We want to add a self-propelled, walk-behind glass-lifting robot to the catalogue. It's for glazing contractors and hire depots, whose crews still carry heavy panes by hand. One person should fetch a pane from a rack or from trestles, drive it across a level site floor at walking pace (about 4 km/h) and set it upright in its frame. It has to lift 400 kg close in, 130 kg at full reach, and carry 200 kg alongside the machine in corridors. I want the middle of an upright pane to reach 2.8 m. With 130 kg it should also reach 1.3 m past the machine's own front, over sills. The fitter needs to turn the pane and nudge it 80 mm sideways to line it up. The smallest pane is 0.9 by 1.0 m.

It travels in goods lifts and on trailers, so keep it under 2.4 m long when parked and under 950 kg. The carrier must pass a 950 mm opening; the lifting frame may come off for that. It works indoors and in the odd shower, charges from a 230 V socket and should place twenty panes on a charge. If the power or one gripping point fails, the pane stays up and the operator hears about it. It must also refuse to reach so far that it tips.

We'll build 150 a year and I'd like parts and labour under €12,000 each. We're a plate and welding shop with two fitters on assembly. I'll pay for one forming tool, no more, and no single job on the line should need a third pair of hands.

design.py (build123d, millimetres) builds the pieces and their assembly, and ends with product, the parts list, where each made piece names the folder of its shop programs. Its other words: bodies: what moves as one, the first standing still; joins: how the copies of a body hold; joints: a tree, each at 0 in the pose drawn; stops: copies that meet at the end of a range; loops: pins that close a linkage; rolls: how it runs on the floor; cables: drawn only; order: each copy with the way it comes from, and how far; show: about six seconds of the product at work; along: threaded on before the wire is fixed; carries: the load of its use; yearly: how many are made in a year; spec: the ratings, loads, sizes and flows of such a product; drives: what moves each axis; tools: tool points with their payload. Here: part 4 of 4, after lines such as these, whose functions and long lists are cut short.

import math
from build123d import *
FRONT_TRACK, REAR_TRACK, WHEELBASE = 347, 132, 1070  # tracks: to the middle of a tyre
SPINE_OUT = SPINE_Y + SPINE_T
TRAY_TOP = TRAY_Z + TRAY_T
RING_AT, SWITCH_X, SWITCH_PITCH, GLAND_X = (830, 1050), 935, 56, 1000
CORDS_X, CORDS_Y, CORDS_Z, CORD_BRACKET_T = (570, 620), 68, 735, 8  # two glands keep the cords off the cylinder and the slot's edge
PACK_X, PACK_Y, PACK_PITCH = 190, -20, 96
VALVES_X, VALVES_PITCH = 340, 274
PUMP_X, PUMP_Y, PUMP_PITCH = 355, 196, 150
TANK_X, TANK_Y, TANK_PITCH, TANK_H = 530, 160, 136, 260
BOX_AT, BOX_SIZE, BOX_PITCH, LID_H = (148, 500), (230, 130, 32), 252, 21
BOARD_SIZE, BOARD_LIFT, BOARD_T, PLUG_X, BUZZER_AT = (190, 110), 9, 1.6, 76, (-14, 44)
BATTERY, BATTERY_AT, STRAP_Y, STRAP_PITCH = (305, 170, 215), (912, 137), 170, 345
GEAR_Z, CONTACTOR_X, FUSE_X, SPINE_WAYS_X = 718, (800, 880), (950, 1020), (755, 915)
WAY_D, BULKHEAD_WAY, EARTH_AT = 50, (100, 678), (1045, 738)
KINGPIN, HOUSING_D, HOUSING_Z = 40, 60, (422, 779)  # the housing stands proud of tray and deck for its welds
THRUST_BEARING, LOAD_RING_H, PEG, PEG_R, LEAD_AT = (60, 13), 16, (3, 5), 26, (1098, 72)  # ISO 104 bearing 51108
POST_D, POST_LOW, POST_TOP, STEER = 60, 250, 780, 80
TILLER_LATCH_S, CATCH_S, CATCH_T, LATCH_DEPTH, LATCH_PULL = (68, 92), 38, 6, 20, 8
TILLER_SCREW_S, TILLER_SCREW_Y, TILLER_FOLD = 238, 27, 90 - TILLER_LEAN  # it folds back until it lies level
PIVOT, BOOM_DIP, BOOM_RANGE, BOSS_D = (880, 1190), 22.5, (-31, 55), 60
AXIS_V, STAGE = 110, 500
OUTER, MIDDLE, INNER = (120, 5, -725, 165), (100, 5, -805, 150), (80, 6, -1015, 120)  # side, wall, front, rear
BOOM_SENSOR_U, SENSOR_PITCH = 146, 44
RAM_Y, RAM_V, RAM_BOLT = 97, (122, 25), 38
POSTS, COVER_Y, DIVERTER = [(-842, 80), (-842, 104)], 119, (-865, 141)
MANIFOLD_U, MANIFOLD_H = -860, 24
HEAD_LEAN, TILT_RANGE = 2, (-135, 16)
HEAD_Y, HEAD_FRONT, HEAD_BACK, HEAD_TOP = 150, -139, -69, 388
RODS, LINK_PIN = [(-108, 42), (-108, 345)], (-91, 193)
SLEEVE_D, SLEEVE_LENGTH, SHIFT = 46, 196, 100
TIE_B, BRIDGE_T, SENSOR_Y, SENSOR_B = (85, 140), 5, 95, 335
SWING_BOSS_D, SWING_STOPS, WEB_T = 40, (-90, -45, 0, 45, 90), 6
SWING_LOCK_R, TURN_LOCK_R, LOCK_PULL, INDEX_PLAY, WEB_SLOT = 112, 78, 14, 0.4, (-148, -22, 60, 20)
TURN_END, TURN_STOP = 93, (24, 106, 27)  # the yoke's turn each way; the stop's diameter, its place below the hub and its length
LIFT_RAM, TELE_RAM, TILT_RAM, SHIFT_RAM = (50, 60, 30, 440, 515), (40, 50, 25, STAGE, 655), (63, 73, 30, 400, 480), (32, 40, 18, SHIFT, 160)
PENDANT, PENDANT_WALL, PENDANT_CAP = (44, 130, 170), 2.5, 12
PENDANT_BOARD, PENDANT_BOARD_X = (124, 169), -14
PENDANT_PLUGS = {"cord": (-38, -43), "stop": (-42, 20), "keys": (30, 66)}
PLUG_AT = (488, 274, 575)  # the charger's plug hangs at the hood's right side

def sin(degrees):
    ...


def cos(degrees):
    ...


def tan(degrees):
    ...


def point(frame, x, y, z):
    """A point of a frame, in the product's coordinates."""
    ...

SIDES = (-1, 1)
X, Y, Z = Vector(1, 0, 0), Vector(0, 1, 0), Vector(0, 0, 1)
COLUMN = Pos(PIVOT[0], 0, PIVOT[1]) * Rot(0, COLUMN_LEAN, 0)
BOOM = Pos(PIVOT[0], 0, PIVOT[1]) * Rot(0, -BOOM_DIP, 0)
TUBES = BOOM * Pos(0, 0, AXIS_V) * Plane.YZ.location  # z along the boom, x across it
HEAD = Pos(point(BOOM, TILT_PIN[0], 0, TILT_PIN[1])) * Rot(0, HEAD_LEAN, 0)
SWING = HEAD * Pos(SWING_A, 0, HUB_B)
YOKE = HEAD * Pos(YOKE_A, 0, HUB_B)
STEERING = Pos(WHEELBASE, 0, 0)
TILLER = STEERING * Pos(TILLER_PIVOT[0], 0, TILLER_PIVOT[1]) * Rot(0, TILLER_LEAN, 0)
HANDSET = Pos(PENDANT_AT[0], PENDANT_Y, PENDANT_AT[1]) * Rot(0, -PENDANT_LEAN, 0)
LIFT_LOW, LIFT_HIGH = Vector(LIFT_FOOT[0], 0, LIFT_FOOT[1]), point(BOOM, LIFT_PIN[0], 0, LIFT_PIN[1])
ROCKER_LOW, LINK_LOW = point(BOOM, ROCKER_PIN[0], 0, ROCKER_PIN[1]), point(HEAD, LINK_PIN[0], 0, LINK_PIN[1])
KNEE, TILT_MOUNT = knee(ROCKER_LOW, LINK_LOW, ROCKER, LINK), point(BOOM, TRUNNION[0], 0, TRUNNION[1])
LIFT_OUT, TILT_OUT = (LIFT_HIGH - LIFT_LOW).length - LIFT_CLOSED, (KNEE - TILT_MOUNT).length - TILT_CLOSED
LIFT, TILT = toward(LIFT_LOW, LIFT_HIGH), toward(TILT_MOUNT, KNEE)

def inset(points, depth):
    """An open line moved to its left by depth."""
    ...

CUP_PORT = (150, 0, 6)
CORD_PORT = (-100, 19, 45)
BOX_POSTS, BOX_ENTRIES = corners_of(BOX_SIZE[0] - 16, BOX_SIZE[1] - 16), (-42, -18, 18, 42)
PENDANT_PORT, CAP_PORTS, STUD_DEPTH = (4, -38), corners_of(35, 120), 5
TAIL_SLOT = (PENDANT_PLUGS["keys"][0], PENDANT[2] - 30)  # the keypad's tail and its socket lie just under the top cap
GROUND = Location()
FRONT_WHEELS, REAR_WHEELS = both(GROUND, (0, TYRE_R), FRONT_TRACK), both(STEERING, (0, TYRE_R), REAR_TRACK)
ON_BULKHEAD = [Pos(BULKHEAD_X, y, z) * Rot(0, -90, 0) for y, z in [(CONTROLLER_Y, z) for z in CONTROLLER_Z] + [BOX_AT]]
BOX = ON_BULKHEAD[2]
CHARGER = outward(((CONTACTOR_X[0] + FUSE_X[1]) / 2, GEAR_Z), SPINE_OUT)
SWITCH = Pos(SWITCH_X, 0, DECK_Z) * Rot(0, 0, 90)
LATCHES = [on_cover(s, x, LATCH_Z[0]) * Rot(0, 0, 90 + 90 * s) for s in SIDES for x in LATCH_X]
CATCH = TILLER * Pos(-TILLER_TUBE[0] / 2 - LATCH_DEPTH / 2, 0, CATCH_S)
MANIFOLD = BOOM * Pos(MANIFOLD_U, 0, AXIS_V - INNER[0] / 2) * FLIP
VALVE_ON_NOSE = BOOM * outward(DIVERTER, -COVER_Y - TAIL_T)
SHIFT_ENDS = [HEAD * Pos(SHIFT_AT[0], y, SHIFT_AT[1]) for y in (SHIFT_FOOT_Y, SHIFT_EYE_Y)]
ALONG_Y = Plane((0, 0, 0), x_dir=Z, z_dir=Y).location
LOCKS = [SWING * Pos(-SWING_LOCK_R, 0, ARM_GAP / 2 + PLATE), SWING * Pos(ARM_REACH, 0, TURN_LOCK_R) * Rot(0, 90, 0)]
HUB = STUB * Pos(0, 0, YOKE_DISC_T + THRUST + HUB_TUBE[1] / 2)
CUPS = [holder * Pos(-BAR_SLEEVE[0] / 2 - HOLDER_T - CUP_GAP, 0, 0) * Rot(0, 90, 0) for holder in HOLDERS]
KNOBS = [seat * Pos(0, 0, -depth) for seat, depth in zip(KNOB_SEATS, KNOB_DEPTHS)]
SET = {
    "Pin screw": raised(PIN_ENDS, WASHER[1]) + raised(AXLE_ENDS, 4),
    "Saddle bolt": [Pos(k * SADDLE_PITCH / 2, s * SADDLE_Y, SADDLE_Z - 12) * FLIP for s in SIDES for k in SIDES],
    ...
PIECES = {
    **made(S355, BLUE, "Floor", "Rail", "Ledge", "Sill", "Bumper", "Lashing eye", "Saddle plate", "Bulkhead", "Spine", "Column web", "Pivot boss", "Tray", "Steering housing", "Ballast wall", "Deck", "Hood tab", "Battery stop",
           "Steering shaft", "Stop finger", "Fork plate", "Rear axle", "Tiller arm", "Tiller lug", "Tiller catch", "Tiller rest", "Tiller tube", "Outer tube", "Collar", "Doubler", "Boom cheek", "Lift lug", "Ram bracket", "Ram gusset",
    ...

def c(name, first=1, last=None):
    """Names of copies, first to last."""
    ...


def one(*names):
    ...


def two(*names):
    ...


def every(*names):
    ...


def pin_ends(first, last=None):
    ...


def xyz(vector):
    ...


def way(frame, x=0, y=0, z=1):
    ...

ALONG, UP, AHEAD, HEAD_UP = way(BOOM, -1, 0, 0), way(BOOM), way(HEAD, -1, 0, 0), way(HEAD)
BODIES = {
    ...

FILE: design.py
    "inner": one("Inner tube", "Nose lug", "Belly plate", "Nose cover", "Diverter", "Vacuum manifold", "Second rod", "Cross tube") + two("Nose plate", "Cover post", "Trunnion cap", "Trunnion bush", "Head bush", "Short bush")
    + c("Sheet nut", 3, 4) + c("Big nut", 4) + c("Band screw", 7, 8) + every("Inner heel pad", "Trunnion screw", "Manifold screw", "Diverter screw")
    + c("Narrow shim", 5, 8) + c("Hose retainer", 2) + c("Retainer bolt", 2) + c("Nut", 5),
    "tilt barrel": one("Tilt barrel"),
    "tilt rod": one("Tilt rod"),
    "rocker": two("Rocker", "Rocker pin") + pin_ends(6, 9),
    "link": two("Link") + c("Cross tube", 2) + c("Head bush", 3, 4) + c("Short bush", 3, 4),
    "head": one("Head bridge", "Head tie", "Inclinometer", "Shift barrel", "Clevis bolt") + two("Head cheek", "Cheek lug") + c("Head pin", 1, 4) + pin_ends(10, 17) + c("Nut", 2) + c("Cover screw", 13, 14),
    "carriage": one("Carriage plate", "Swing sector", "Swing lug", "Swing web", "Swing boss", "Shift rod") + two("Slide sleeve", "Carriage lug", "Swing bush") + c("Head bush", 5, 8) + c("Clevis bolt", 2) + c("Nut", 3),
    "arm": one("Upper arm bar", "Lower arm bar", "Arm disc", "Turn stop", "Hub tube", "Swing pin", "Swing lock body", "Turn lock body") + two("Arm web", "Swing washer") + c("Large bush", 3, 4) + pin_ends(18, 19),
    "switch key": one("Switch key"),
    "swing lock": one("Swing lock"),
    "turn lock": one("Turn lock"),
    # With their star knobs undone, the cross bars and the cup holders slide from index hole to index hole; here they count to the yoke
    "yoke": one("Yoke disc", "Yoke stub", "Main beam") + two("Beam plug", "Beam sleeve", "Hub washer") + c("Knob boss", 1, 6) + every("Star knob", "Cup post", "Cup bolt", "Bar plug", "End stop", "Stop nut") + pin_ends(20)
    + [copy for name in ("Cross bar", "Holder sleeve", "Holder plate", "Cup back", "Cup pad", "Cup buffer") for copy in c(name, 1, 4)],
}


def joined(kind, first, others):
    return [[first, other, kind] for other in others]


def paired(kind, firsts, seconds):
    return [[a, b, kind] for a, b in zip(firsts, seconds)]


def twice(copies):
    return [copy for copy in copies for _ in SIDES]


# The welds are MAG fillets. The clinch nuts are pressed in before the sheet is coated; in the order they come after
JOINS = [
    *joined("weld", "Floor-1", two("Rail", "Spine") + one("Bulkhead")), *paired("weld", two("Rail", "Ledge"), two("Ledge", "Sill")), *paired("weld", two("Rail"), two("Saddle plate")),
    *joined("weld", "Bumper-1", two("Rail", "Lashing eye")), *joined("weld", "Bulkhead-1", two("Rail", "Spine", "Hood tab", "Rear lug") + one("Tray", "Deck", "Cord bracket")),
    *[j for spine in two("Spine") for j in joined("weld", spine, two("Column web") + one("Pivot boss", "Tray", "Ballast wall", "Deck"))],
    *joined("weld", "Steering housing-1", one("Tray", "Deck")), *joined("weld", "Tray-1", one("Ballast wall") + two("Battery stop")),
    *joined("weld", "Steering shaft-1", two("Fork plate") + one("Stop finger")), *joined("weld", "Rear axle-1", two("Fork plate")),
    *paired("weld", two("Spine"), two("Weld nut")), *joined("weld", "Tiller arm-1", two("Tiller lug") + one("Tiller rest")), *joined("weld", "Tiller catch-1", two("Tiller lug")),
    *joined("weld", "Outer tube-1", one("Doubler", "Ram bracket") + two("Collar", "Lift lug", "Ram gusset")), *joined("weld", "Ram bracket-1", two("Ram gusset")),
    *joined("weld", "Doubler-1", two("Boom cheek")), *joined("weld", "Pivot pin-1", one("Pin flag")),
    *joined("weld", "Middle flange-1", one("Middle tube")), *joined("weld", "Belly plate-1", one("Nose lug") + two("Nose plate")),
    *[j for plate in two("Nose plate") for j in joined("weld", plate, one("Inner tube", "Cross tube", "Nose lug"))], *joined("weld", "Nose plate-1", two("Cover post")),

    *joined("weld", "Cross tube-2", two("Link")),
    *[j for cheek in two("Head cheek") for j in joined("weld", cheek, one("Head bridge", "Head tie"))], *joined("weld", "Head cheek-1", two("Cheek lug")),
    *joined("weld", "Carriage plate-1", two("Slide sleeve", "Carriage lug") + one("Swing sector", "Swing lug", "Swing web")), *joined("weld", "Swing boss-1", one("Swing sector", "Swing lug", "Swing web")),
    *joined("weld", "Arm disc-1", one("Turn stop", "Hub tube", "Upper arm bar", "Lower arm bar") + two("Arm web")), *[j for web in two("Arm web") for j in joined("weld", web, one("Upper arm bar", "Lower arm bar", "Hub tube"))],
    *joined("weld", "Main beam-1", one("Yoke stub", "Yoke disc")), *paired("weld", twice(two("Beam sleeve")), c("Cross bar", 1, 4)),
    *paired("weld", c("Holder sleeve", 1, 4), c("Holder plate", 1, 4)), *paired("weld", two("Beam sleeve") + c("Holder sleeve", 1, 4), c("Knob boss", 1, 6)),
    *paired("press", twice(one("Pivot boss", "Hub tube")), every("Large bush")), *paired("press", twice(two("Cross tube", "Slide sleeve")), every("Head bush")),
    *paired("press", two("Nose plate", "Link"), every("Short bush")), *joined("press", "Swing boss-1", every("Swing bush")), *paired("press", two("Trunnion cap"), every("Trunnion bush")),
    *joined("press", "Steering housing-1", every("Kingpin bush")), *joined("press", "Steering shaft-1", two("Spring pin")), *joined("press", "Tiller arm-1", two("Spring pin")),
    *paired("press", twice(two("Rear hub")), c("Bearing outer", 1, 4)), *paired("press", two("Rear hub"), two("Hub cap")),
    *paired("press", twice(twice(one("Left cover", "Right cover"))), every("Latch nut")), *paired("press", twice(one("Tail", "Nose cover")), every("Sheet nut")),
    *paired("press", twice(one("Bulkhead")) + two("Spine") + one("Spine"), every("Grommet")), *joined("press", "Main beam-1", two("Beam plug")),
    *joined("press", "Middle tube-1", every("Middle heel pad")), *joined("press", "Inner tube-1", every("Inner heel pad")),
    *paired("press", c("Cross bar", 1, 4), every("Bar plug")), *joined("press", "Hose guard-1", every("Guard nut")),
    *joined("glue", "Pendant case-1", one("Keypad")),
]


def joint(name, kind, on, moves, at, axis, span=None, **more):
    return {"name": name, "type": kind, "on": on, "moves": moves, "at": xyz(at), "axis": xyz(axis), **({"range": list(span)} if span else {}), **more}


JOINTS = [
    *[joint(f"front {side}", "hinge", "chassis", f"front {side} wheel", place.position, -Y) for side, place in zip(("left", "right"), FRONT_WHEELS)],
    joint("steer", "hinge", "chassis", "steering", point(STEERING, 0, 0, TRAY_TOP), Z, (-STEER, STEER), holds_by="hand"),
    *[joint(f"rear {side}", "hinge", "steering", f"rear {side} wheel", place.position, -Y) for side, place in zip(("left", "right"), REAR_WHEELS)],
    joint("lift", "hinge", "chassis", "boom", BOOM.position, Y, [limit + BOOM_DIP for limit in BOOM_RANGE]),
    joint("lift foot", "hinge", "chassis", "lift barrel", LIFT_LOW, Y),
    joint("lift stroke", "slide", "lift barrel", "lift rod", LIFT_LOW, way(LIFT), (-LIFT_OUT, LIFT_RAM[3] - LIFT_OUT)),
    joint("telescope 1", "slide", "boom", "middle", point(TUBES, 0, 0, OUTER[2]), ALONG, (0, STAGE)),
    joint("telescope 2", "slide", "middle", "inner", point(TUBES, 0, 0, MIDDLE[2]), ALONG, (0, STAGE)),
    joint("tilt", "hinge", "inner", "head", HEAD.position, Y, TILT_RANGE),
    joint("rocker", "hinge", "inner", "rocker", ROCKER_LOW, Y),
    joint("knee", "hinge", "rocker", "link", KNEE, Y),
    joint("trunnion", "hinge", "inner", "tilt barrel", TILT_MOUNT, Y),
    joint("tilt stroke", "slide", "tilt barrel", "tilt rod", TILT_MOUNT, way(TILT), (-TILT_OUT, TILT_RAM[3] - TILT_OUT)),
    joint("side shift", "slide", "head", "carriage", point(HEAD, RODS[0][0], 0, RODS[0][1]), Y, (-SHIFT / 2, SHIFT / 2)),
    joint("swing", "hinge", "carriage", "arm", SWING.position, HEAD_UP, (SWING_STOPS[0], SWING_STOPS[-1]), after={"swing lock": LOCK_PULL}, holds_by=one("Swing lock", "Swing sector")),
    joint("swing lock", "slide", "arm", "swing lock", LOCKS[0].position, HEAD_UP, (0, LOCK_PULL), holds_by=one("Swing lock", "Swing lock body")),
    joint("rotate", "hinge", "arm", "yoke", HUB.position, AHEAD, (-TURN_END, TURN_END), after={"turn lock": LOCK_PULL}, holds_by=one("Turn lock", "Yoke disc")),
    joint("turn lock", "slide", "arm", "turn lock", LOCKS[1].position, -AHEAD, (0, LOCK_PULL), holds_by=one("Turn lock", "Turn lock body")),
    joint("tiller", "hinge", "steering", "tiller", TILLER.position, Y, (0, TILLER_FOLD), after={"tiller latch": LATCH_PULL}, holds_by=one("Latch bolt", "Tiller catch")),
    joint("tiller latch", "slide", "tiller", "latch bolt", CATCH.position, way(TILLER), (0, LATCH_PULL), holds_by=one("Latch bolt", "Tiller latch")),
    joint("pendant", "slide", "chassis", "pendant", HANDSET.position, way(HANDSET), (0, 100), comes_out=True, holds_by="hand"),
    joint("mains plug", "ball", "chassis", "mains plug", Vector(PLUG_AT), Z, slack=True),  # it hangs on its cord
    joint("main switch", "hinge", "chassis", "switch key", SWITCH.position, Z, (0, 90), holds_by=one("Switch key", "Main switch")),
]


def put(copies, source=None, travel=40):
    """One step for each copy, all from one side."""
    return [{"put": [copy], **({"from": xyz(source), "travel": travel} if source is not None else {})} for copy in copies]


def together(copies, source, travel):
    return [{"put": copies, "from": xyz(source), "travel": travel}]


def along(copies, *moves):
    """A way in of several straight moves, from the place outward."""
    return [{"put": copies, "path": [xyz(move) for move in moves]}]


def sides(name, travel=40, first=1):
    """A left and a right copy, each from its own side."""
    return put(c(name, first), -Y, travel) + put(c(name, first + 1), Y, travel)


def drive_in(name, first=1, last=None, travel=45):
    """Screws, nuts and bushes, each along its own axis."""
    return [step for k in range(first, (last or len(SET[name])) + 1) for step in put(c(name, k), way(SET[name][k - 1]), travel)]


def close_pins(first, last, travel=20):
    return drive_in("End washer", first, last, travel) + drive_in("Pin screw", first, last, travel + 5)


def group(name, steps, source=None, travel=0):
    return [{"group": name, "steps": steps}, *put([f"@{name}"], source, travel)]


def rear_wheel(k, source):
    bearings = [c("Bearing outer", n) + c("Bearing inner", n) for n in (2 * k - 1, 2 * k)]
    return [*group(f"hub {k}", [*put(c("Rear hub", k)), *together(bearings[0], -source, 20), *together(bearings[1], source, 30)], source, 100),
            *put(c("Axle washer", k), source, 20), *drive_in("Pin screw", 20 + k, 20 + k), *put(c("Hub cap", k), source, 20),
            *together(c("Rim", k + 2) + c("Tyre", k + 2), source, 160), *drive_in("Wheel bolt", 4 * k - 3, 4 * k)]


def cup_holder(k):
    source = HEAD_UP if k % 2 else -HEAD_UP
    return [*group(f"holder {k}", [*put(c("Holder sleeve", k)), *put(c("Holder plate", k), AHEAD), *put(c("Knob boss", k + 2), way(KNOBS[k + 1])),
                                   *group(f"cup {k}", [{"put": c("Cup back", k) + c("Cup pad", k)}, *put(c("Cup buffer", k), -AHEAD)], AHEAD, 40),
                                   *drive_in("Cup post", 4 * k - 3, 4 * k), *drive_in("Cup bolt", 4 * k - 3, 4 * k, 60)], source, 350),
            *drive_in("Star knob", k + 2, k + 2), *put(c("Stop nut", k), source), *drive_in("End stop", k, k), *drive_in("Bar plug", k, k)]


def cross(k, source):
    steps = [*put(c("Beam sleeve", k)), *put(c("Cross bar", 2 * k - 1), HEAD_UP), *put(c("Cross bar", 2 * k), -HEAD_UP), *put(c("Knob boss", k), way(KNOBS[k - 1]))]
    return [*group(f"cross {k}", steps, source, 200), *drive_in("Star knob", k, k), *put(c("Stop nut", k + 4), source, 50), *drive_in("End stop", k + 4, k + 4), *put(c("Beam plug", k), source)]


def heel_pads(pad, shims):
    """Each is pressed into its tube with its shim on the spigots."""
    return [step for k, place in enumerate(SET[pad], 1) for step in group(f"{pad} {k}", [*put(c(pad, k)), *put(c(shims, k + 4), -way(place), 10)], way(place), 10)]


def mouth_pads(frame, pad, shims, screws, stage):
    """With the stage drawn out a little, each frame is slid into the mouth with its pad and shim, and screwed fast."""
    drawn_out = {copy: xyz(ALONG * 120) for copy in copies_in(stage)}
    steps = []
    for k, place in enumerate(SET[pad], 1):
        kit, slide_in = group(f"{pad} {k}", [*put(c(frame, k)), *put(c(pad, k) + c(shims, k), way(place), 10)], ALONG, 95)
        steps += [kit, {**slide_in, "aside": drawn_out}, *drive_in(screws, 3 * k - 2, 3 * k, 14)]
    return steps


def copies_in(steps):
    return [copy for step in steps for copy in (copies_in(step["steps"]) if "group" in step else step["put"]) if copy[0] != "@"]


CHASSIS_STEPS = [
    *put(one("Floor")), *sides("Rail"), *put(two("Saddle plate"), Z, 120), *put(one("Bumper"), -X), *put(two("Lashing eye"), -X), *put(one("Bulkhead"), X), *sides("Ledge"), *sides("Sill"),
    *group("column", [*put(one("Spine")), *drive_in("Weld nut", 1, 1), *put(two("Column web"), Y), *group("right spine", [*put(c("Spine", 2)), *drive_in("Weld nut", 2, 2)], Y, 40),
                      *put(one("Pivot boss"), Y, 120)], Z, 600),
    *put(one("Tray"), X, 520), *put(one("Ballast wall"), X, 120), *put(two("Hood tab") + one("Cord bracket"), -X), *put(one("Deck"), X, 640), *put(one("Steering housing"), Z, 370),
    *put(two("Battery stop"), Z), *put(two("Rear lug"), X),
]
INNER_STEPS = [
    *put(one("Inner tube")), *sides("Nose plate"), *put(one("Cross tube"), Y, 220), *put(one("Nose lug", "Belly plate"), -UP), *put(two("Cover post"), -Y),
    *drive_in("Head bush", 1, 2), *drive_in("Short bush", 1, 2), *heel_pads("Inner heel pad", "Narrow shim"), *along(one("Tilt barrel", "Tilt rod"), X * 64, Z * 150),
    *[step for k, source in ((1, -Y), (2, Y)) for step in group(f"trunnion {k}", [*put(c("Trunnion cap", k)), *drive_in("Trunnion bush", k, k)], source, 40)], *drive_in("Trunnion screw"),
    *put(c("Hose retainer", 2), -UP - ALONG, 40), *drive_in("Retainer bolt", 2, 2, 130), *drive_in("Nut", 5, 5),
]
MIDDLE_STEPS = [
    *put(one("Middle tube")), *put(one("Middle flange"), ALONG, 60), *heel_pads("Middle heel pad", "Wide shim"),
    *group("inner boom", INNER_STEPS, ALONG, 950), *mouth_pads("Middle frame", "Middle pad", "Narrow shim", "Pad screw", INNER_STEPS),
]
BOOM_STEPS = [
    *put(one("Outer tube")), *put(one("Collar"), UP - Y), *put(c("Collar", 2), Y - UP), *put(one("Doubler"), UP, 140), *put(two("Boom cheek", "Lift lug"), -UP), *put(one("Ram bracket") + two("Ram gusset"), Y),
    *put(one("Hose retainer"), -UP, 60), *drive_in("Retainer bolt", 1, 1, 130), *drive_in("Nut", 4, 4),
    *group("telescope", MIDDLE_STEPS, ALONG, 910), *mouth_pads("Outer frame", "Outer pad", "Wide shim", "Collar screw", MIDDLE_STEPS), *put(one("Guide arm"), -Y), *drive_in("Band screw", 9, 10),
    *together(one("First barrel", "First rod"), -ALONG, 260), *drive_in("Ram screw", 1, 2), *drive_in("Big nut", 3, 3, 25), *put(one("Heel cap"), -ALONG), *put(c("Inclinometer", 2), -UP), *drive_in("Heel screw", travel=10),
]
ORDER = [
    *group("chassis", CHASSIS_STEPS), *drive_in("Large bush", 1, 2), *drive_in("Kingpin bush"), *sides("Load eye"), *drive_in("Grommet", travel=25), *put(c("Gland", 4, 6), Z, 20),
    *put(two("Keel ballast"), -X, 560), *drive_in("Keel screw"), *group("hose guard", [*put(one("Hose guard")), *drive_in("Guard nut", travel=10)], way(COLUMN, -1, 0, 0), 60), *drive_in("Guard screw"),
    *together(one("Transaxle") + two("Axle flange"), -Z, 300), *drive_in("Saddle bolt"),
    *drive_in("Steering stop"),
    *group("steering post", [*put(one("Steering shaft")), *put(one("Stop finger"), -X), *sides("Fork plate"), *put(one("Rear axle"), Y, 220),
                             *together(one("Thrust race", "Thrust seat"), Z, 400), *put(one("Load ring"), Z, 400)], -Z, 400),
    *group("tiller foot", [*put(one("Tiller arm")), *put(two("Tiller lug") + one("Tiller rest"), Z), *put(one("Tiller catch"), way(TILLER))], Z, 30), *drive_in("Spring pin"), *drive_in("Flange screw"),
    *rear_wheel(1, -Y), *rear_wheel(2, Y),
    *[step for k, source in ((1, -Y), (2, Y)) for step in together(c("Rim", k) + c("Tyre", k), source, 140)], *drive_in("Wheel nut"),
    *put(two("Deep ballast") + one("Tail ballast", "End ballast"), X, 220), *drive_in("Ballast bolt", travel=230), *drive_in("Big nut", 1, 2, 25),
    *[step for copy in one("Pump controller", "Traction controller", "Logic box") + c("Unit screw", 9, 14) for step in along([copy], -X * 70, Z * 500)],
    *put(one("Logic board"), -X, 60), *drive_in("Board screw"), *put(one("Logic lid", "Sounder"), -X), *drive_in("Lid screw"),
    *together(one("Lift barrel", "Lift rod"), way(LIFT) - X, 200), *put(one("Lift pin"), -Y, 120), *close_pins(1, 2, 60),
    *put(one("Power pack", "Valve block"), Z, 200), *drive_in("Pack screw"), *put(two("Vacuum pump", "Vacuum tank"), Z, 160), *drive_in("Unit screw", 1, 8), *put(two("Vacuum valve"), Z),
    *put(one("Contactor", "Fuse holder"), -Y), *group("charger", [*put(one("Charger")), *put(c("Gland", 3), -X)], Y, 40), *put(one("Earth lug"), Y), *drive_in("Unit screw", 15, 20), *drive_in("Band screw", 11, 11),
    *together(one("Main switch", "Switch key"), Z, 60), *drive_in("Cover screw", 11, 12), *put(one("Gland"), Z),
    *[step for k, source in ((1, -Y), (2, Y)) for step in along(c("Battery", k), Z * 8, source * 220)], *sides("Battery strap", 120), *drive_in("Unit screw", 21, 24),
    *group("boom", BOOM_STEPS, UP, 200),
    *group("pivot pin", [*put(one("Pivot pin")), *put(one("Pin flag"), -Y)], -Y, 150), *drive_in("Flag screw"), *put(c("Lift pin", 2), -Y, 120), *close_pins(3, 5),
    *along(one("Second barrel", "Second rod"), -ALONG * 40, Y * 120), *drive_in("Ram screw", 3, 4), *drive_in("Big nut", 4, 4, 25),
    *put(c("Guide post", 1, 4) + two("Guide plate"), -Y), *drive_in("Guide screw", travel=50), *put(one("Vacuum manifold"), -UP), *drive_in("Manifold screw"),
    *group("link", [*put(c("Cross tube", 2)), *sides("Link", 140), *drive_in("Head bush", 3, 4), *drive_in("Short bush", 3, 4)], way(TILT), 100),
    *put(two("Rocker pin"), -Y, 140), *sides("Rocker"), *close_pins(6, 9),
    *group("nose cover", [*put(one("Nose cover")), *drive_in("Sheet nut", 3, 4)], -Y, 40), *drive_in("Band screw", 7, 8), *put(one("Diverter"), -Y), *drive_in("Diverter screw"),
    *group("head", [*put(one("Head cheek")), *put(one("Head bridge", "Head tie") + c("Head cheek", 2), Y), *put(two("Cheek lug"), AHEAD), *put(one("Inclinometer"), -AHEAD), *drive_in("Cover screw", 13, 14)], AHEAD, 200),
    *put(two("Head pin"), -Y, 340), *close_pins(10, 13),
    *group("carriage", [*put(one("Carriage plate")), *put(two("Slide sleeve"), -AHEAD), *put(two("Carriage lug") + one("Swing sector", "Swing lug", "Swing web"), AHEAD), *put(one("Swing boss"), HEAD_UP, 120),
                        *drive_in("Head bush", 5, 8), *drive_in("Swing bush")], AHEAD, 100),
    *put(c("Head pin", 3, 4), -Y, 340), *close_pins(14, 17),
    *together(one("Shift barrel", "Shift rod"), AHEAD, 60), *drive_in("Clevis bolt", travel=80), *drive_in("Nut", 2, 3, 20),
    *put(two("Swing washer"), AHEAD, 150),
    *group("swing arm", [*put(one("Arm disc")), *put(one("Turn stop", "Hub tube", "Lower arm bar") + two("Arm web") + one("Upper arm bar"), -AHEAD), *drive_in("Large bush", 3, 4),
                         *group("yoke beam", [*put(one("Main beam")), *put(one("Yoke stub"), AHEAD, 180), *put(one("Yoke disc") + c("Hub washer", 2), -AHEAD, 120)], AHEAD, 130),
                         *put(one("Hub washer"), -AHEAD), *close_pins(20, 20), *together(one("Turn lock body", "Turn lock"), -AHEAD, 30)], AHEAD, 200),
    *put(one("Swing pin"), HEAD_UP, 140), *close_pins(18, 19), *together(one("Swing lock body", "Swing lock"), HEAD_UP, 30),
    *cross(1, -Y), *cross(2, Y), *[step for k in range(1, 5) for step in cup_holder(k)],
    *put(one("Tiller tube"), way(TILLER), 80), *drive_in("Tiller bolt", travel=70), *drive_in("Nut", 1, 1), *together(one("Tiller latch", "Latch bolt"), way(TILLER), 50), *drive_in("Tiller latch screw"),
    *together(one("Tiller head", "Tiller grips", "Belly pad") + two("Thumb wing"), way(TILLER), 60), *drive_in("Grip screw"),
    *group("tail", [*put(one("Tail")), *drive_in("Sheet nut", 1, 2, 20)], X, 160), *drive_in("Cover screw", 7, 10),
    *group("left cover", [*put(one("Left cover")), *drive_in("Latch nut", 1, 4)], -Y, 170), *group("right cover", [*put(one("Right cover")), *drive_in("Latch nut", 5, 8)], Y, 170), *drive_in("Cover screw", 1, 6),
    *[step for copy, place in zip(c("Cover latch", 1, 4), LATCHES) for step in along([copy], way(place, 0, -1, 0) * 8, way(place) * 30)], *drive_in("Latch screw", travel=12),
    *sides("Band", 200), *drive_in("Band screw", 1, 4),
    *put(two("Hood buffer"), Z), *along(one("Hood"), Z * 30, -X * 1450), *put(two("Hood washer"), Z), *drive_in("Hood screw"), *put(one("Mains plug"), Y),
    *put(one("Pendant holder"), Y), *drive_in("Band screw", 5, 6),
    # The keypad's tail is plugged in while the board still stands 40 out of the case
    {"group": "handset", "steps": [*put(one("Pendant case")), *put(one("Keypad"), way(HANDSET, 1, 0, 0)), *put(one("Pendant board"), way(HANDSET), 180), *put(one("Pendant top", "Stop button"), way(HANDSET), 50), *put(one("Pendant foot") + c("Gland", 2), -way(HANDSET)),
                                   *drive_in("Pendant screw"), *drive_in("Hanging stud")]},
    *along(["@handset"], way(HANDSET) * 28, Y * 150),
]

# ======== Cables and hoses
def via(body, frame, *corners):
    """Corners of a run that are fast to one body, given in a frame."""
    return [(body, point(frame, *corner)) for corner in corners]


def fixed(*corners):
    return via("chassis", GROUND, *corners)


def line(d, corners, finish="black rubber", sweep=5):
    """A cable or hose from the first corner to the last; it rounds the others with sweep diameters where there is room."""
    points = [p for _, p in corners]
    ways = [(b - a).normalized() for a, b in zip(points, points[1:])]
    halves = [0, *[tan(a.get_angle(b) / 2) + 1e-6 for a, b in zip(ways, ways[1:])], 0]
    room = [(b - a).length / (p + q) for a, b, p, q in zip(points, points[1:], halves, halves[1:]) if p + q]
    through = [(corners[0][0], points[0], ways[0])]
    for (body, at), before, after, half, *limits in zip(corners[1:], ways, ways[1:], halves[1:], room, room[1:]):
        radius = min(sweep * d, *limits)
        middle = [(body, at + (after - before).normalized() * radius * (math.hypot(1, half) - 1), (before + after).normalized())] if half > 0.45 else []
        through += [(body, at - before * radius * half, before), *middle, (body, at + after * radius * half, after)]
    through.append((corners[-1][0], points[-1], ways[-1]))
    kept = [stop for stop, following in zip(through, through[1:]) if (stop[1] - following[1]).length > 1] + through[-1:]
    return {"d": d, "finish": finish, "through": [[body, xyz(at), xyz(heading)] for body, at, heading in kept]}


def coil(start, end, turns, sense):
    """Corners round a coiled length of vacuum hose, six a turn; the coil opens out at both ends."""
    axis, last = Vector(end) - Vector(start), 6 * turns
    rise = [(axis.length - 80) * k / last + 40 * (1 - 0.4**k + 0.4 ** (last - k)) for k in range(last + 1)]
    return via("yoke", YOKE * Plane(start, x_dir=axis.cross(Z), z_dir=axis).location, *[(COIL_R * sense * cos(60 * k), -COIL_R * sin(60 * k), z) for k, z in enumerate(rise)])


def vacuum_hose(cup, port, side, drop, ends, turns, sag):
    corners = via("yoke", CUPS[cup], CUP_PORT, *drop) + coil(*ends, turns, side) + via("inner", GROUND, *sag) + via("inner", MANIFOLD, (*port, 130), (*port, 60))
    return line(8, corners, "#2a3fa8 plastic", 20)


# The bundle to the boom's nose: up the column, flat under the boom, back along its left side, round the heel and through the two guides.
# It is tied only under the boom and at the nose, and slides in the guides. Its loop round the heel is the slack: as the nose runs out 1000,
# the loop rolls forward 500, and the stiff hoses push it back again. Here the loop rides with the middle stage
# Between the column's sides it turns close by the pivot boss, in a bight that opens as the boom rises
ROUND_HEEL = [(-630, -90, -4), (-520, -90, -4), (60, -94, -58), (175, -94, -12), (205, -94, 90), (190, -92, 182), (110, -90, 244), (-10, -88, 240), (-170, -85, 200), (-320, -84, 136), (-400, -84, 126)]
TO_NOSE = [(-560, -94, 120), (-650, -94, 116)]


def up_the_boom(y, aside, above):
    """One line of the bundle: at y where it lies flat, and so far aside of and above the bundle's middle further on."""
    side = ROUND_HEEL + TO_NOSE
    shifted = [(u, c[1] + aside, v) for (u, v), c in zip(inset([(c[0], c[2]) for c in side], -above), side)]
    return (fixed((645, y, 660)) + via("chassis", COLUMN, (-68, y, -440), (-62, y, -180), (-5, y, -46)) + via("boom", BOOM, (-51, y, 42.5), (-630, y, 42.5), *shifted[:2]) + via("middle", BOOM, *shifted[2:]))


def oil_to_nose(y, aside, above, onward):
    return line(OIL_D, fixed((VALVE_PORTS_X, y, 245), (645, y, 245)) + up_the_boom(y, aside, above) + onward, sweep=12)


def oil_to_telescope(y, onward, finish="black rubber"):
    return line(OIL_D, fixed((VALVE_PORTS_X, y, 220), (675, y, 220), (675, y, 580)) + via("chassis", COLUMN, (-26, y, -490), (-4, y, -435), (-4, y, -85)) + onward, finish, 9)


def loop_to_second_stage(k):
    """Over the heel and along the first cylinder, then in a free loop that the first stage draws out."""
    y = 13 * k
    return via("boom", BOOM, (150 - 20 * k, 10 + y, -110 + 5 * k), (200, 75 + y, -25), (190, 122 + y, 195), (-230, 134 + y, 195), (-600, 145 + y, 320)) + via(
        "middle", BOOM, (-770, 160 + y, 235), (-560, 190 + y, -22), (-400 + 2 * y, 190 + y, -22), (-400 + 2 * y, RAM_Y + 18, -22))


def stud(controller, k, *onward):
    """A controller's power stud, and the way straight off it."""
    return via("chassis", ON_BULKHEAD[controller], (40, 28 * k - 42, 50), *onward)


def entry(end, k, aside=0):
    """From the board's plug out through one of the logic box's entries; end is 1 at the top."""
    y = BOX_ENTRIES[k] + aside
    return via("chassis", BOX, (end * PLUG_X, y, BOARD_LIFT + BOARD_T + 2), (end * (PLUG_X + 24), y, BOX_SIZE[2]))


def on_pendant_board(plug):
    return PENDANT_BOARD_X + BOARD_T + 2, PENDANT_PLUGS[plug][0], PENDANT[2] / 2 + PENDANT_PLUGS[plug][1]


SPIRAL = slice(7, 20)
RING_LEAD = Vector(WHEELBASE, 0, HOUSING_Z[0] - LOAD_RING_H / 2) + Vector(LEAD_AT[0] - WHEELBASE, LEAD_AT[1]).normalized() * HOUSING_D / 2
COIL_R, OIL_D, POWER_D, VALVE_PORTS_X, RED = 30, 12, 10, VALVES_X + 38, "#b3202a rubber"
POLES_X, POLE_Y, POLE_Z = (BATTERY_AT[0] - 120, BATTERY_AT[0] + 120), BATTERY_AT[1] - 55, TRAY_TOP + BATTERY[2] + 10
PENDANT_CORD = line(8, via("pendant", HANDSET, on_pendant_board("cord"), (*PENDANT_PORT, 16), (*PENDANT_PORT, -75))
                    + fixed((878, 258, 745), (898, 285, 665), (865, 288, 575), (780, 286, 578), (735, 274, 660), (700, 210, 750), (668, 140, 812), (CORDS_X[1], CORDS_Y, 825), (CORDS_X[1], CORDS_Y, 692), (666, 130, 692), (666, 130, 613))
                    + entry(1, 1)[::-1], sweep=9)
# Supply: two 12 V 95 Ah batteries in series give 24 V; the charger feeds them 16 A through a 25 A fuse, from 230 V; its earth has a screw of its own in the frame.
#   While it is on the mains, its interlock lead holds the traction controller's inhibit input.
#   24 V, 150 A fuse, 25 mm2: battery, fuse, main switch, contactor, traction controller (180 A for seconds), pump controller (150 A).
#   24 V after the main switch, 10 A fuse, two cores of 0.75 mm2 each way, each on a 5 A contact of its own: logic board (6 A).
#   It has a fuse each for vacuum pump A and B (4 A), the stop loop (3 A), the pendant, the inclinometers and its own 5 V (0.5 A each).
#   On both boards the 5 V comes from a 72 V converter behind a series diode and a surge clamp.
# Traction motor (55 A, peak 165 A) and its spring brake (1 A): traction controller; throttle and belly switch: tiller cable to that controller.
# Pump motor (85 A, peak 130 A): pump controller. Both controllers take their enable and speed from the logic board.
# Ten valve coils (0.8 A each, two at a time), two vacuum pumps (1.7 A), two release valves (0.2 A), contactor coil (0.3 A), buzzer: MOSFETs on the logic board.
# Two vacuum transducers, load ring, head and boom inclinometers: inputs of the logic board. A tilt chip on the board itself reads the chassis' slope. Keys and lamps, one for each vacuum circuit: pendant board, over RS-485.
# The stop button has two contacts: one in the feed of the contactor and of all valve coils, one in the contactor's return. It drops both motors,
#   sets the brake and shuts the valves; the vacuum stays on. The release valves get their feed from a relay that only both release keys, in series, pull in.
# A 9 V cell sounds the buzzer if the power or the processor fails while either vacuum switch finds a pane on the cups.
CABLES = [
    # Battery circuit
    line(POWER_D, fixed((POLES_X[0], -POLE_Y - 8, POLE_Z), (POLES_X[0], -158, POLE_Z), (746, -158, 714), (746, 158, 714), (POLES_X[0], 158, POLE_Z), (POLES_X[0], POLE_Y + 8, POLE_Z))),
    line(POWER_D, fixed((POLES_X[1] + 8, -POLE_Y, POLE_Z), (1095, -POLE_Y, POLE_Z - 3), (1095, -90, 735), (1006, -90, GEAR_Z)), RED),
    line(POWER_D, fixed((964, -90, GEAR_Z), (920, -90, GEAR_Z + 8), (920, -11, GEAR_Z + 8)), RED),
    line(POWER_D, fixed((917, -4, 724), (908, -30, 712), (906, -116, 712), (859, -116, GEAR_Z)), RED),
    line(POWER_D, fixed((821, -116, GEAR_Z), (770, -116, GEAR_Z), (730, -108, 688), (660, -108, 688), (600, -164, 660)) + stud(0, 1, (40, -14, 98))[::-1], RED),
    line(POWER_D, fixed((POLES_X[1], POLE_Y + 8, POLE_Z), (POLES_X[1], 135, POLE_Z), (800, 135, POLE_Z), (764, 100, 724), (764, -100, 724), (722, -112, 670), (660, -112, 670), (606, -192, 650)) + stud(0, 0, (40, -42, 92))[::-1]),
    *[line(POWER_D, stud(0, k, (34, 28 * k - 42, 96)) + stud(1, k, (40, 28 * k - 42, 96))[::-1], finish) for k, finish in ((0, "black rubber"), (1, RED))],
    line(7, fixed((1010, 90, GEAR_Z), (1075, 90, GEAR_Z), (1075, POLE_Y, POLE_Z), (POLES_X[1] + 8, POLE_Y, POLE_Z))),
    line(7, fixed((810, 70, GEAR_Z + 20), (758, 82, 731), (756, -78, 731), (800, -135, 738), (980, -135, 730), (980, -84, 730)), RED),
    line(4, fixed((854, -116, GEAR_Z + 5), (858, -112, 750), (965, -72, 752), (965, -70, GEAR_Z + 17)), RED),
    # Mains cord and earth
    line(7, via("chassis", CHARGER, (CORD_PORT[0] + 10, *CORD_PORT[1:]), (CORD_PORT[0] - 45, *CORD_PORT[1:])) + fixed((735, 96, 666), (660, 96, 666), (CORDS_X[0], CORDS_Y, 660), (CORDS_X[0], CORDS_Y, 800), (520, 150, 780), (484, 240, 675), (PLUG_AT[0], PLUG_AT[1], 625)) + via("mains plug", GROUND, PLUG_AT)),
    line(4, fixed((1010, 75, EARTH_AT[1]), (EARTH_AT[0] - 8, 75, EARTH_AT[1]), (EARTH_AT[0] - 8, SPINE_OUT + 2, EARTH_AT[1])), "#9cb82a rubber"),
    line(4, fixed((810, 80, 696), (756, 80, 704), (756, -76, 704), (730, -92, 668), (660, -92, 668), (590, -104, 600), (604, -160, 520), (646, -160, 510))),  # interlock
    # Motors and brake
    *[line(POWER_D, stud(0, k) + fixed((420, 28 * k - 192, 590), (120, y, 392), (20, y, 392))) for k, y in ((2, -90), (3, -70))],
    *[line(POWER_D, stud(1, k) + fixed((606, 28 * k - 192, 410), (575, y, 410), (400, y, 410), (x, -190, 420), (x, -190, 358))) for k, y, x in ((2, -88, PACK_X - 18), (3, -72, PACK_X + 18))],
    line(6, fixed((646, -135, 510), (605, -135, 510), (590, -118, 565), (420, -118, 565), (0, -135, 440), (0, -135, 384))),
    # Logic box
    line(3.6, entry(1, 0, -3) + fixed((666, 103, 678), (745, 96, 678), (790, 150, 680), (POLES_X[1] + 30, 150, 680), (POLES_X[1] + 30, POLE_Y + 20, POLE_Z), (POLES_X[1] + 6, POLE_Y + 6, POLE_Z))),
    line(3, via("chassis", BOX, (*BUZZER_AT, BOARD_LIFT + BOARD_T), (*BUZZER_AT, BOX_SIZE[2] + LID_H - 22))),
    line(6, entry(1, 0, 2) + fixed((666, 108, 678), (740, 103, 690), (742, 70, 726), (742, -70, 726), (775, -145, 700), (985, -145, 700), (985, -84, 708))),
    line(5, fixed((985, -80, 701), (985, -80, 680), (840, -80, 675), (840, -80, 696))),
    line(5, entry(1, 2) + fixed((666, 166, 690), (666, 112, 688), (730, 112, 688), (770, 140, 692), (LEAD_AT[0], 140, 692), (*LEAD_AT, 640), (*LEAD_AT, RING_LEAD.Z), tuple(RING_LEAD))),
    line(9, entry(-1, 0) + fixed((666, 106, 335), (590, 82, 305), (460, 82, 305), (440, 100, 305), (VALVES_X + 68, 100, 305))),
    line(7, entry(-1, 1) + fixed((666, 130, 270), (600, 70, 270), (478, 70, 290), (478, -90, 290), (440, -150, 330), (330, -196, 330), (330, -196, 257))),
    line(7, entry(-1, 3) + fixed((666, 190, 335), (600, 226, 330), (440, 226, 330), (330, 196, 330), (330, 196, 257))),
    *[line(6, fixed((310, s * 196, 257), (310, s * 196, 400), (440, s * TANK_Y, 515), (502, s * TANK_Y, 515))) for s in SIDES],
    line(7, entry(-1, 2) + fixed((666, 166, 240), (600, 70, 230), (484, 72, 310), (484, -74, 310), (600, -75, 330), (605, -150, 330), (646, -150, 330))),
    line(6, fixed((646, -170, 330), (625, -178, 330), (625, -178, 510), (646, -170, 510))),
    # Tiller and pendant
    line(7, via("tiller", TILLER, (0, 0, 300), (0, 0, 200), (-12, 0, 60)) + via("steering", STEERING, (116, 0, 796), (70, 0, 799), (10, 0, 838)) + fixed((GLAND_X, 0, 830), (GLAND_X, 0, 690), (800, -33, 680), (655, -33, 690), (625, -90, 600), (610, -150, 520), (646, -150, 510))),
    PENDANT_CORD,
    {**PENDANT_CORD, "d": 20, "through": PENDANT_CORD["through"][SPIRAL]},
    line(3, via("pendant", HANDSET, on_pendant_board("stop"), (*PENDANT_PORT, 122), (*PENDANT_PORT, PENDANT[2] + PENDANT_CAP - 40))),
    line(0.3, via("pendant", HANDSET, on_pendant_board("keys"), (-8, TAIL_SLOT[0], 105), (14, TAIL_SLOT[0], 105), (14, *TAIL_SLOT), (PENDANT[0] / 2, *TAIL_SLOT)), "white plastic", 20),
    # Oil
    *[line(16, fixed((PACK_X + 36, y, 245), (VALVES_X - 38, y, 245))) for y in (-38, -2)],
    *[line(OIL_D, fixed((VALVE_PORTS_X, y, 270), (435, y, 270), (435, y, 490)) + via("lift barrel", LIFT, (-72, y, 110))) for y in (-12, 12)],
    oil_to_telescope(-20, via("boom", BOOM, (130, -10, -128), (215, 30, -50), (205, 89, 180), (-70, 89, 172)), RED),
    oil_to_telescope(-7, via("boom", BOOM, (135, 6, -140), (228, 45, -55), (218, 105, 186), (-70, 105, 172))),
    *[oil_to_telescope(y, loop_to_second_stage(k)) for k, y in enumerate((7, 20))],
    *[oil_to_nose(y, aside, 6.3, via("inner", BOOM, (-790, -104, v), (DIVERTER[0] + 6, -104, v))) for y, aside, v in ((20, -6.3, DIVERTER[1] + 10), (7, 6.3, DIVERTER[1] - 10))],
    *[line(14, via("inner", VALVE_ON_NOSE, (s * 12, 44, 11), (s * 12, 90, 11)) + via("inner", BOOM, (-740 + s * 6, -90, 325 - s * 6), (-630, -60, 412 - s * 8)) + via("tilt barrel", TILT, *end), sweep=14)
      for s, end in ((1, [(112, -34, -130), (70, -32, -188)]), (-1, [(128, -42, -130), (110, -36, -225), (70, -32, -283)]))],
    *[oil_to_nose(y, aside, -6.3, via("inner", BOOM, (-795, -95 + aside, 108), (-830, -88 + aside, 20 + aside)) + via("inner", GROUND, (-100, -70 - 3 * aside, 830 + aside)) + via("head", SHIFT_ENDS[0] * ALONG_Y, (-158, 100, z), (-130, 0, z), (-34, 0, z)))
      for y, aside, z in ((-7, -6.3, 32), (-20, 6.3, 160))],
    # Vacuum: each circuit feeds one gallery of the manifold, at x = -17 or 17, and its two couplings go to cups that lie diagonally across the yoke
    *[line(8, fixed((400, s * PUMP_Y, 303), (400, s * PUMP_Y, 380), (TANK_X - 54, s * (TANK_Y + 10), 380)), "#2a3fa8 plastic") for s in SIDES],
    *[line(8, fixed((TANK_X + 30, s * TANK_Y, 476), (610, s * TANK_Y, 476), (620, s * 31, 570)) + up_the_boom(s * 31, s * 4.5, -17) + via("inner", BOOM, (-780, -94 + s * 4.5, 96), (-805 + s * 8, -96, 52), (MANIFOLD_U + s * 14, -90, 52), (MANIFOLD_U + s * 14, -30, 54)), sweep=12) for s in SIDES],
    vacuum_hose(0, (17, 10), 1, [(195, 0, 6), (235, 50, 12)], [(5, -362, 195), (280, -210, -205)], 12, [(-290, -200, 830), (-130, -110, 740), (30, -15, 740)]),
    vacuum_hose(2, (-17, -10), -1, [(180, 0, 6), (205, -55, 10)], [(10, 352, 235), (300, 245, -55)], 9, [(-290, 225, 860), (-120, 130, 770), (20, 15, 760)]),
    vacuum_hose(1, (-17, 10), 1, [(205, 0, 6)], [(10, -415, -660), (380, -215, -585)], 15, [(-80, -110, 590), (70, -60, 745)]),
    vacuum_hose(3, (17, -10), -1, [(195, 0, 6)], [(15, 415, -645), (390, 215, -525)], 14, [(-30, 80, 675), (90, 15, 750)]),
    # Inclinometers
    line(4, entry(1, 3, 2.5) + fixed((666, 192.5, 655), (636, 90, 665), (636, 33, 600), (690, 33, 610)) + via("chassis", COLUMN, (-14, 33, -490), (12, 20, -400), (12, 20, -85))
         + via("boom", BOOM, (90, 30, -90), (125, 0, -20), (BOOM_SENSOR_U, 0, AXIS_V - OUTER[0] / 2 - 20)), sweep=8),
    line(5, entry(1, 3, -2) + fixed((666, 188, 665), (640, 90, 680), (630, 37, 600)) + up_the_boom(37, 0, 16)[1:] + via("inner", BOOM, (-800, -85, 128), (-820, -70, 30), (-900, 0, -25), (-975, 100, -20), (-1010, 100, 40))
         + via("head", HEAD, (45, 100, 40), (-40, SENSOR_Y, 200), (HEAD_BACK + 11, SENSOR_Y, SENSOR_B - 18)), sweep=12),
]

product = {
    "name": "Winlet 400 TL glazing robot",
    "yearly": 150,
    "pieces": PIECES,
    "bodies": BODIES,
    "joins": JOINS,
    "joints": JOINTS,
    "loops": [{"between": ["lift rod", "boom"], "at": xyz(LIFT_HIGH), "axis": xyz(Y)}, {"between": ["link", "head"], "at": xyz(LINK_LOW), "axis": xyz(Y)}, {"between": ["tilt rod", "rocker"], "at": xyz(KNEE), "axis": xyz(Y)}],
    "stops": [{"joint": "steer", "at": s * STEER, "between": ["Stop finger-1", stop]} for s, stop in zip((1, -1), two("Steering stop"))]
    + [{"joint": "swing", "at": angle, "between": [web, "Swing lug-1"]} for angle, web in zip((SWING_STOPS[-1], SWING_STOPS[0]), two("Arm web"))]
    + [{"joint": "rotate", "at": s * TURN_END, "between": one("Yoke disc", "Turn stop")} for s in SIDES]
    + [{"joint": "tiller", "at": angle, "between": ["Tiller tube-1", stop]} for angle, stop in zip((0, TILLER_FOLD), one("Tiller catch", "Tiller rest"))]
    + [{"joint": "pendant", "at": 0, "between": one("Hanging stud", "Pendant holder")}],
    "rolls": {"along": [-1, 0, 0], "wheels": [[name, f"Tyre-{k}"] for k, name in enumerate(("front left", "front right", "rear left", "rear right"), 1)]},
    # Lift and tilt are rated at 190 bar and peak at the relief valve's 230 bar. Their levers change with the angle; each has one figure here
    #   Lift: 300 mm of lever near level, 210 mm fully up. Up to the load ring's limit it is asked 9200 N m and 163 bar at most.
    #   Tilt: 85 mm of lever at 104 degrees down, the last angle at which the pane can ask its whole 2900 N m. At the range's end it gives 2500 and is asked 2460.
    # Port reliefs hold the telescopes to 12.5 kN and the side shift to 4.5 kN, both ways; load and friction ask 7.8 and 2.6 kN.
    #   A 60 bar port relief holds the downward tilt to 4300 N m: cross bars that meet the floor or the tyres take 1.6 kN m each, and yield at 2.2.
    # The brake's 10 N m stop the loaded machine at 0.12 g; with 415 kg, boom level and in, the tail lifts at 0.165 g.
    "drives": [
        *[{"joint": f"front {side}", "by": ["Transaxle-1", f"Axle flange-{k}"], "rated": 65, "peak": 200, "speed": 380, "brake": True} for k, side in ((1, "left"), (2, "right"))],
        {"joint": "lift", "by": one("Lift barrel", "Lift rod"), "rated": 11200, "peak": 13500, "speed": 5, "brake": True},
        {"joint": "telescope 1", "by": one("First barrel", "First rod"), "rated": 10000, "peak": 12500, "speed": 42, "brake": True},
        {"joint": "telescope 2", "by": one("Second barrel", "Second rod"), "rated": 10000, "peak": 12500, "speed": 42, "brake": True},
        {"joint": "tilt", "by": one("Tilt barrel", "Tilt rod"), "rated": 3900, "peak": 4700, "speed": 7, "brake": True},
        {"joint": "side shift", "by": one("Shift barrel", "Shift rod"), "rated": 3700, "peak": 4500, "speed": 15, "brake": True},
    ],
    # The logic board stops all moves outward when the load ring reads less than 130 kg at full reach would leave on it at the boom's angle: 0.7 kN level,
    #   3.2 kN fully up. With the boom above level, or within 0.5 kN of that limit, the drive only creeps, at 0.3 m/s.
    #   It also creeps on slopes above 4%, and with a pane on it may only back off there.
    "tools": [{"on": "Main beam-1", "at": xyz(point(YOKE, -97, 0, 0)), "payload_kg": 415}],
    "carries": [{"on": c("Cup back", 1, 4), "newtons": 4070}],  # at 75 kPa under air each cup holds 8.15 kN, so with friction of 0.5 either circuit alone holds twice the upright pane
    "cables": CABLES,
    "order": ORDER,
    "show": [
        {"move": {"roll": 500, "lift": 22, "tilt": -24}, "seconds": 1.5},
        {"move": {"telescope 1": 500, "telescope 2": 500, "side shift": 50}, "seconds": 1.5},
        {"move": {"lift": 75, "tilt": -77, "side shift": -50}, "seconds": 2},
        {"move": {"turn lock": LOCK_PULL}, "seconds": 0.2},
        {"move": {"rotate": 90}, "seconds": 1},
        {"move": {"turn lock": 0}, "seconds": 0.2},
        {"move": {"lift": 18, "tilt": -110, "side shift": 0}, "seconds": 2},
        {"move": {"tilt": -20, "telescope 1": 0, "telescope 2": 0, "steer": 40}, "seconds": 1.5},
        {"move": {"swing lock": LOCK_PULL}, "seconds": 0.2},
        {"move": {"swing": -90, "steer": 0}, "seconds": 1},
        {"move": {"swing lock": 0}, "seconds": 0.2},
    ],
    "spec": {"grams": 856000, "size": [2055, None, None], "volts": 24, "watts": 2700},
}
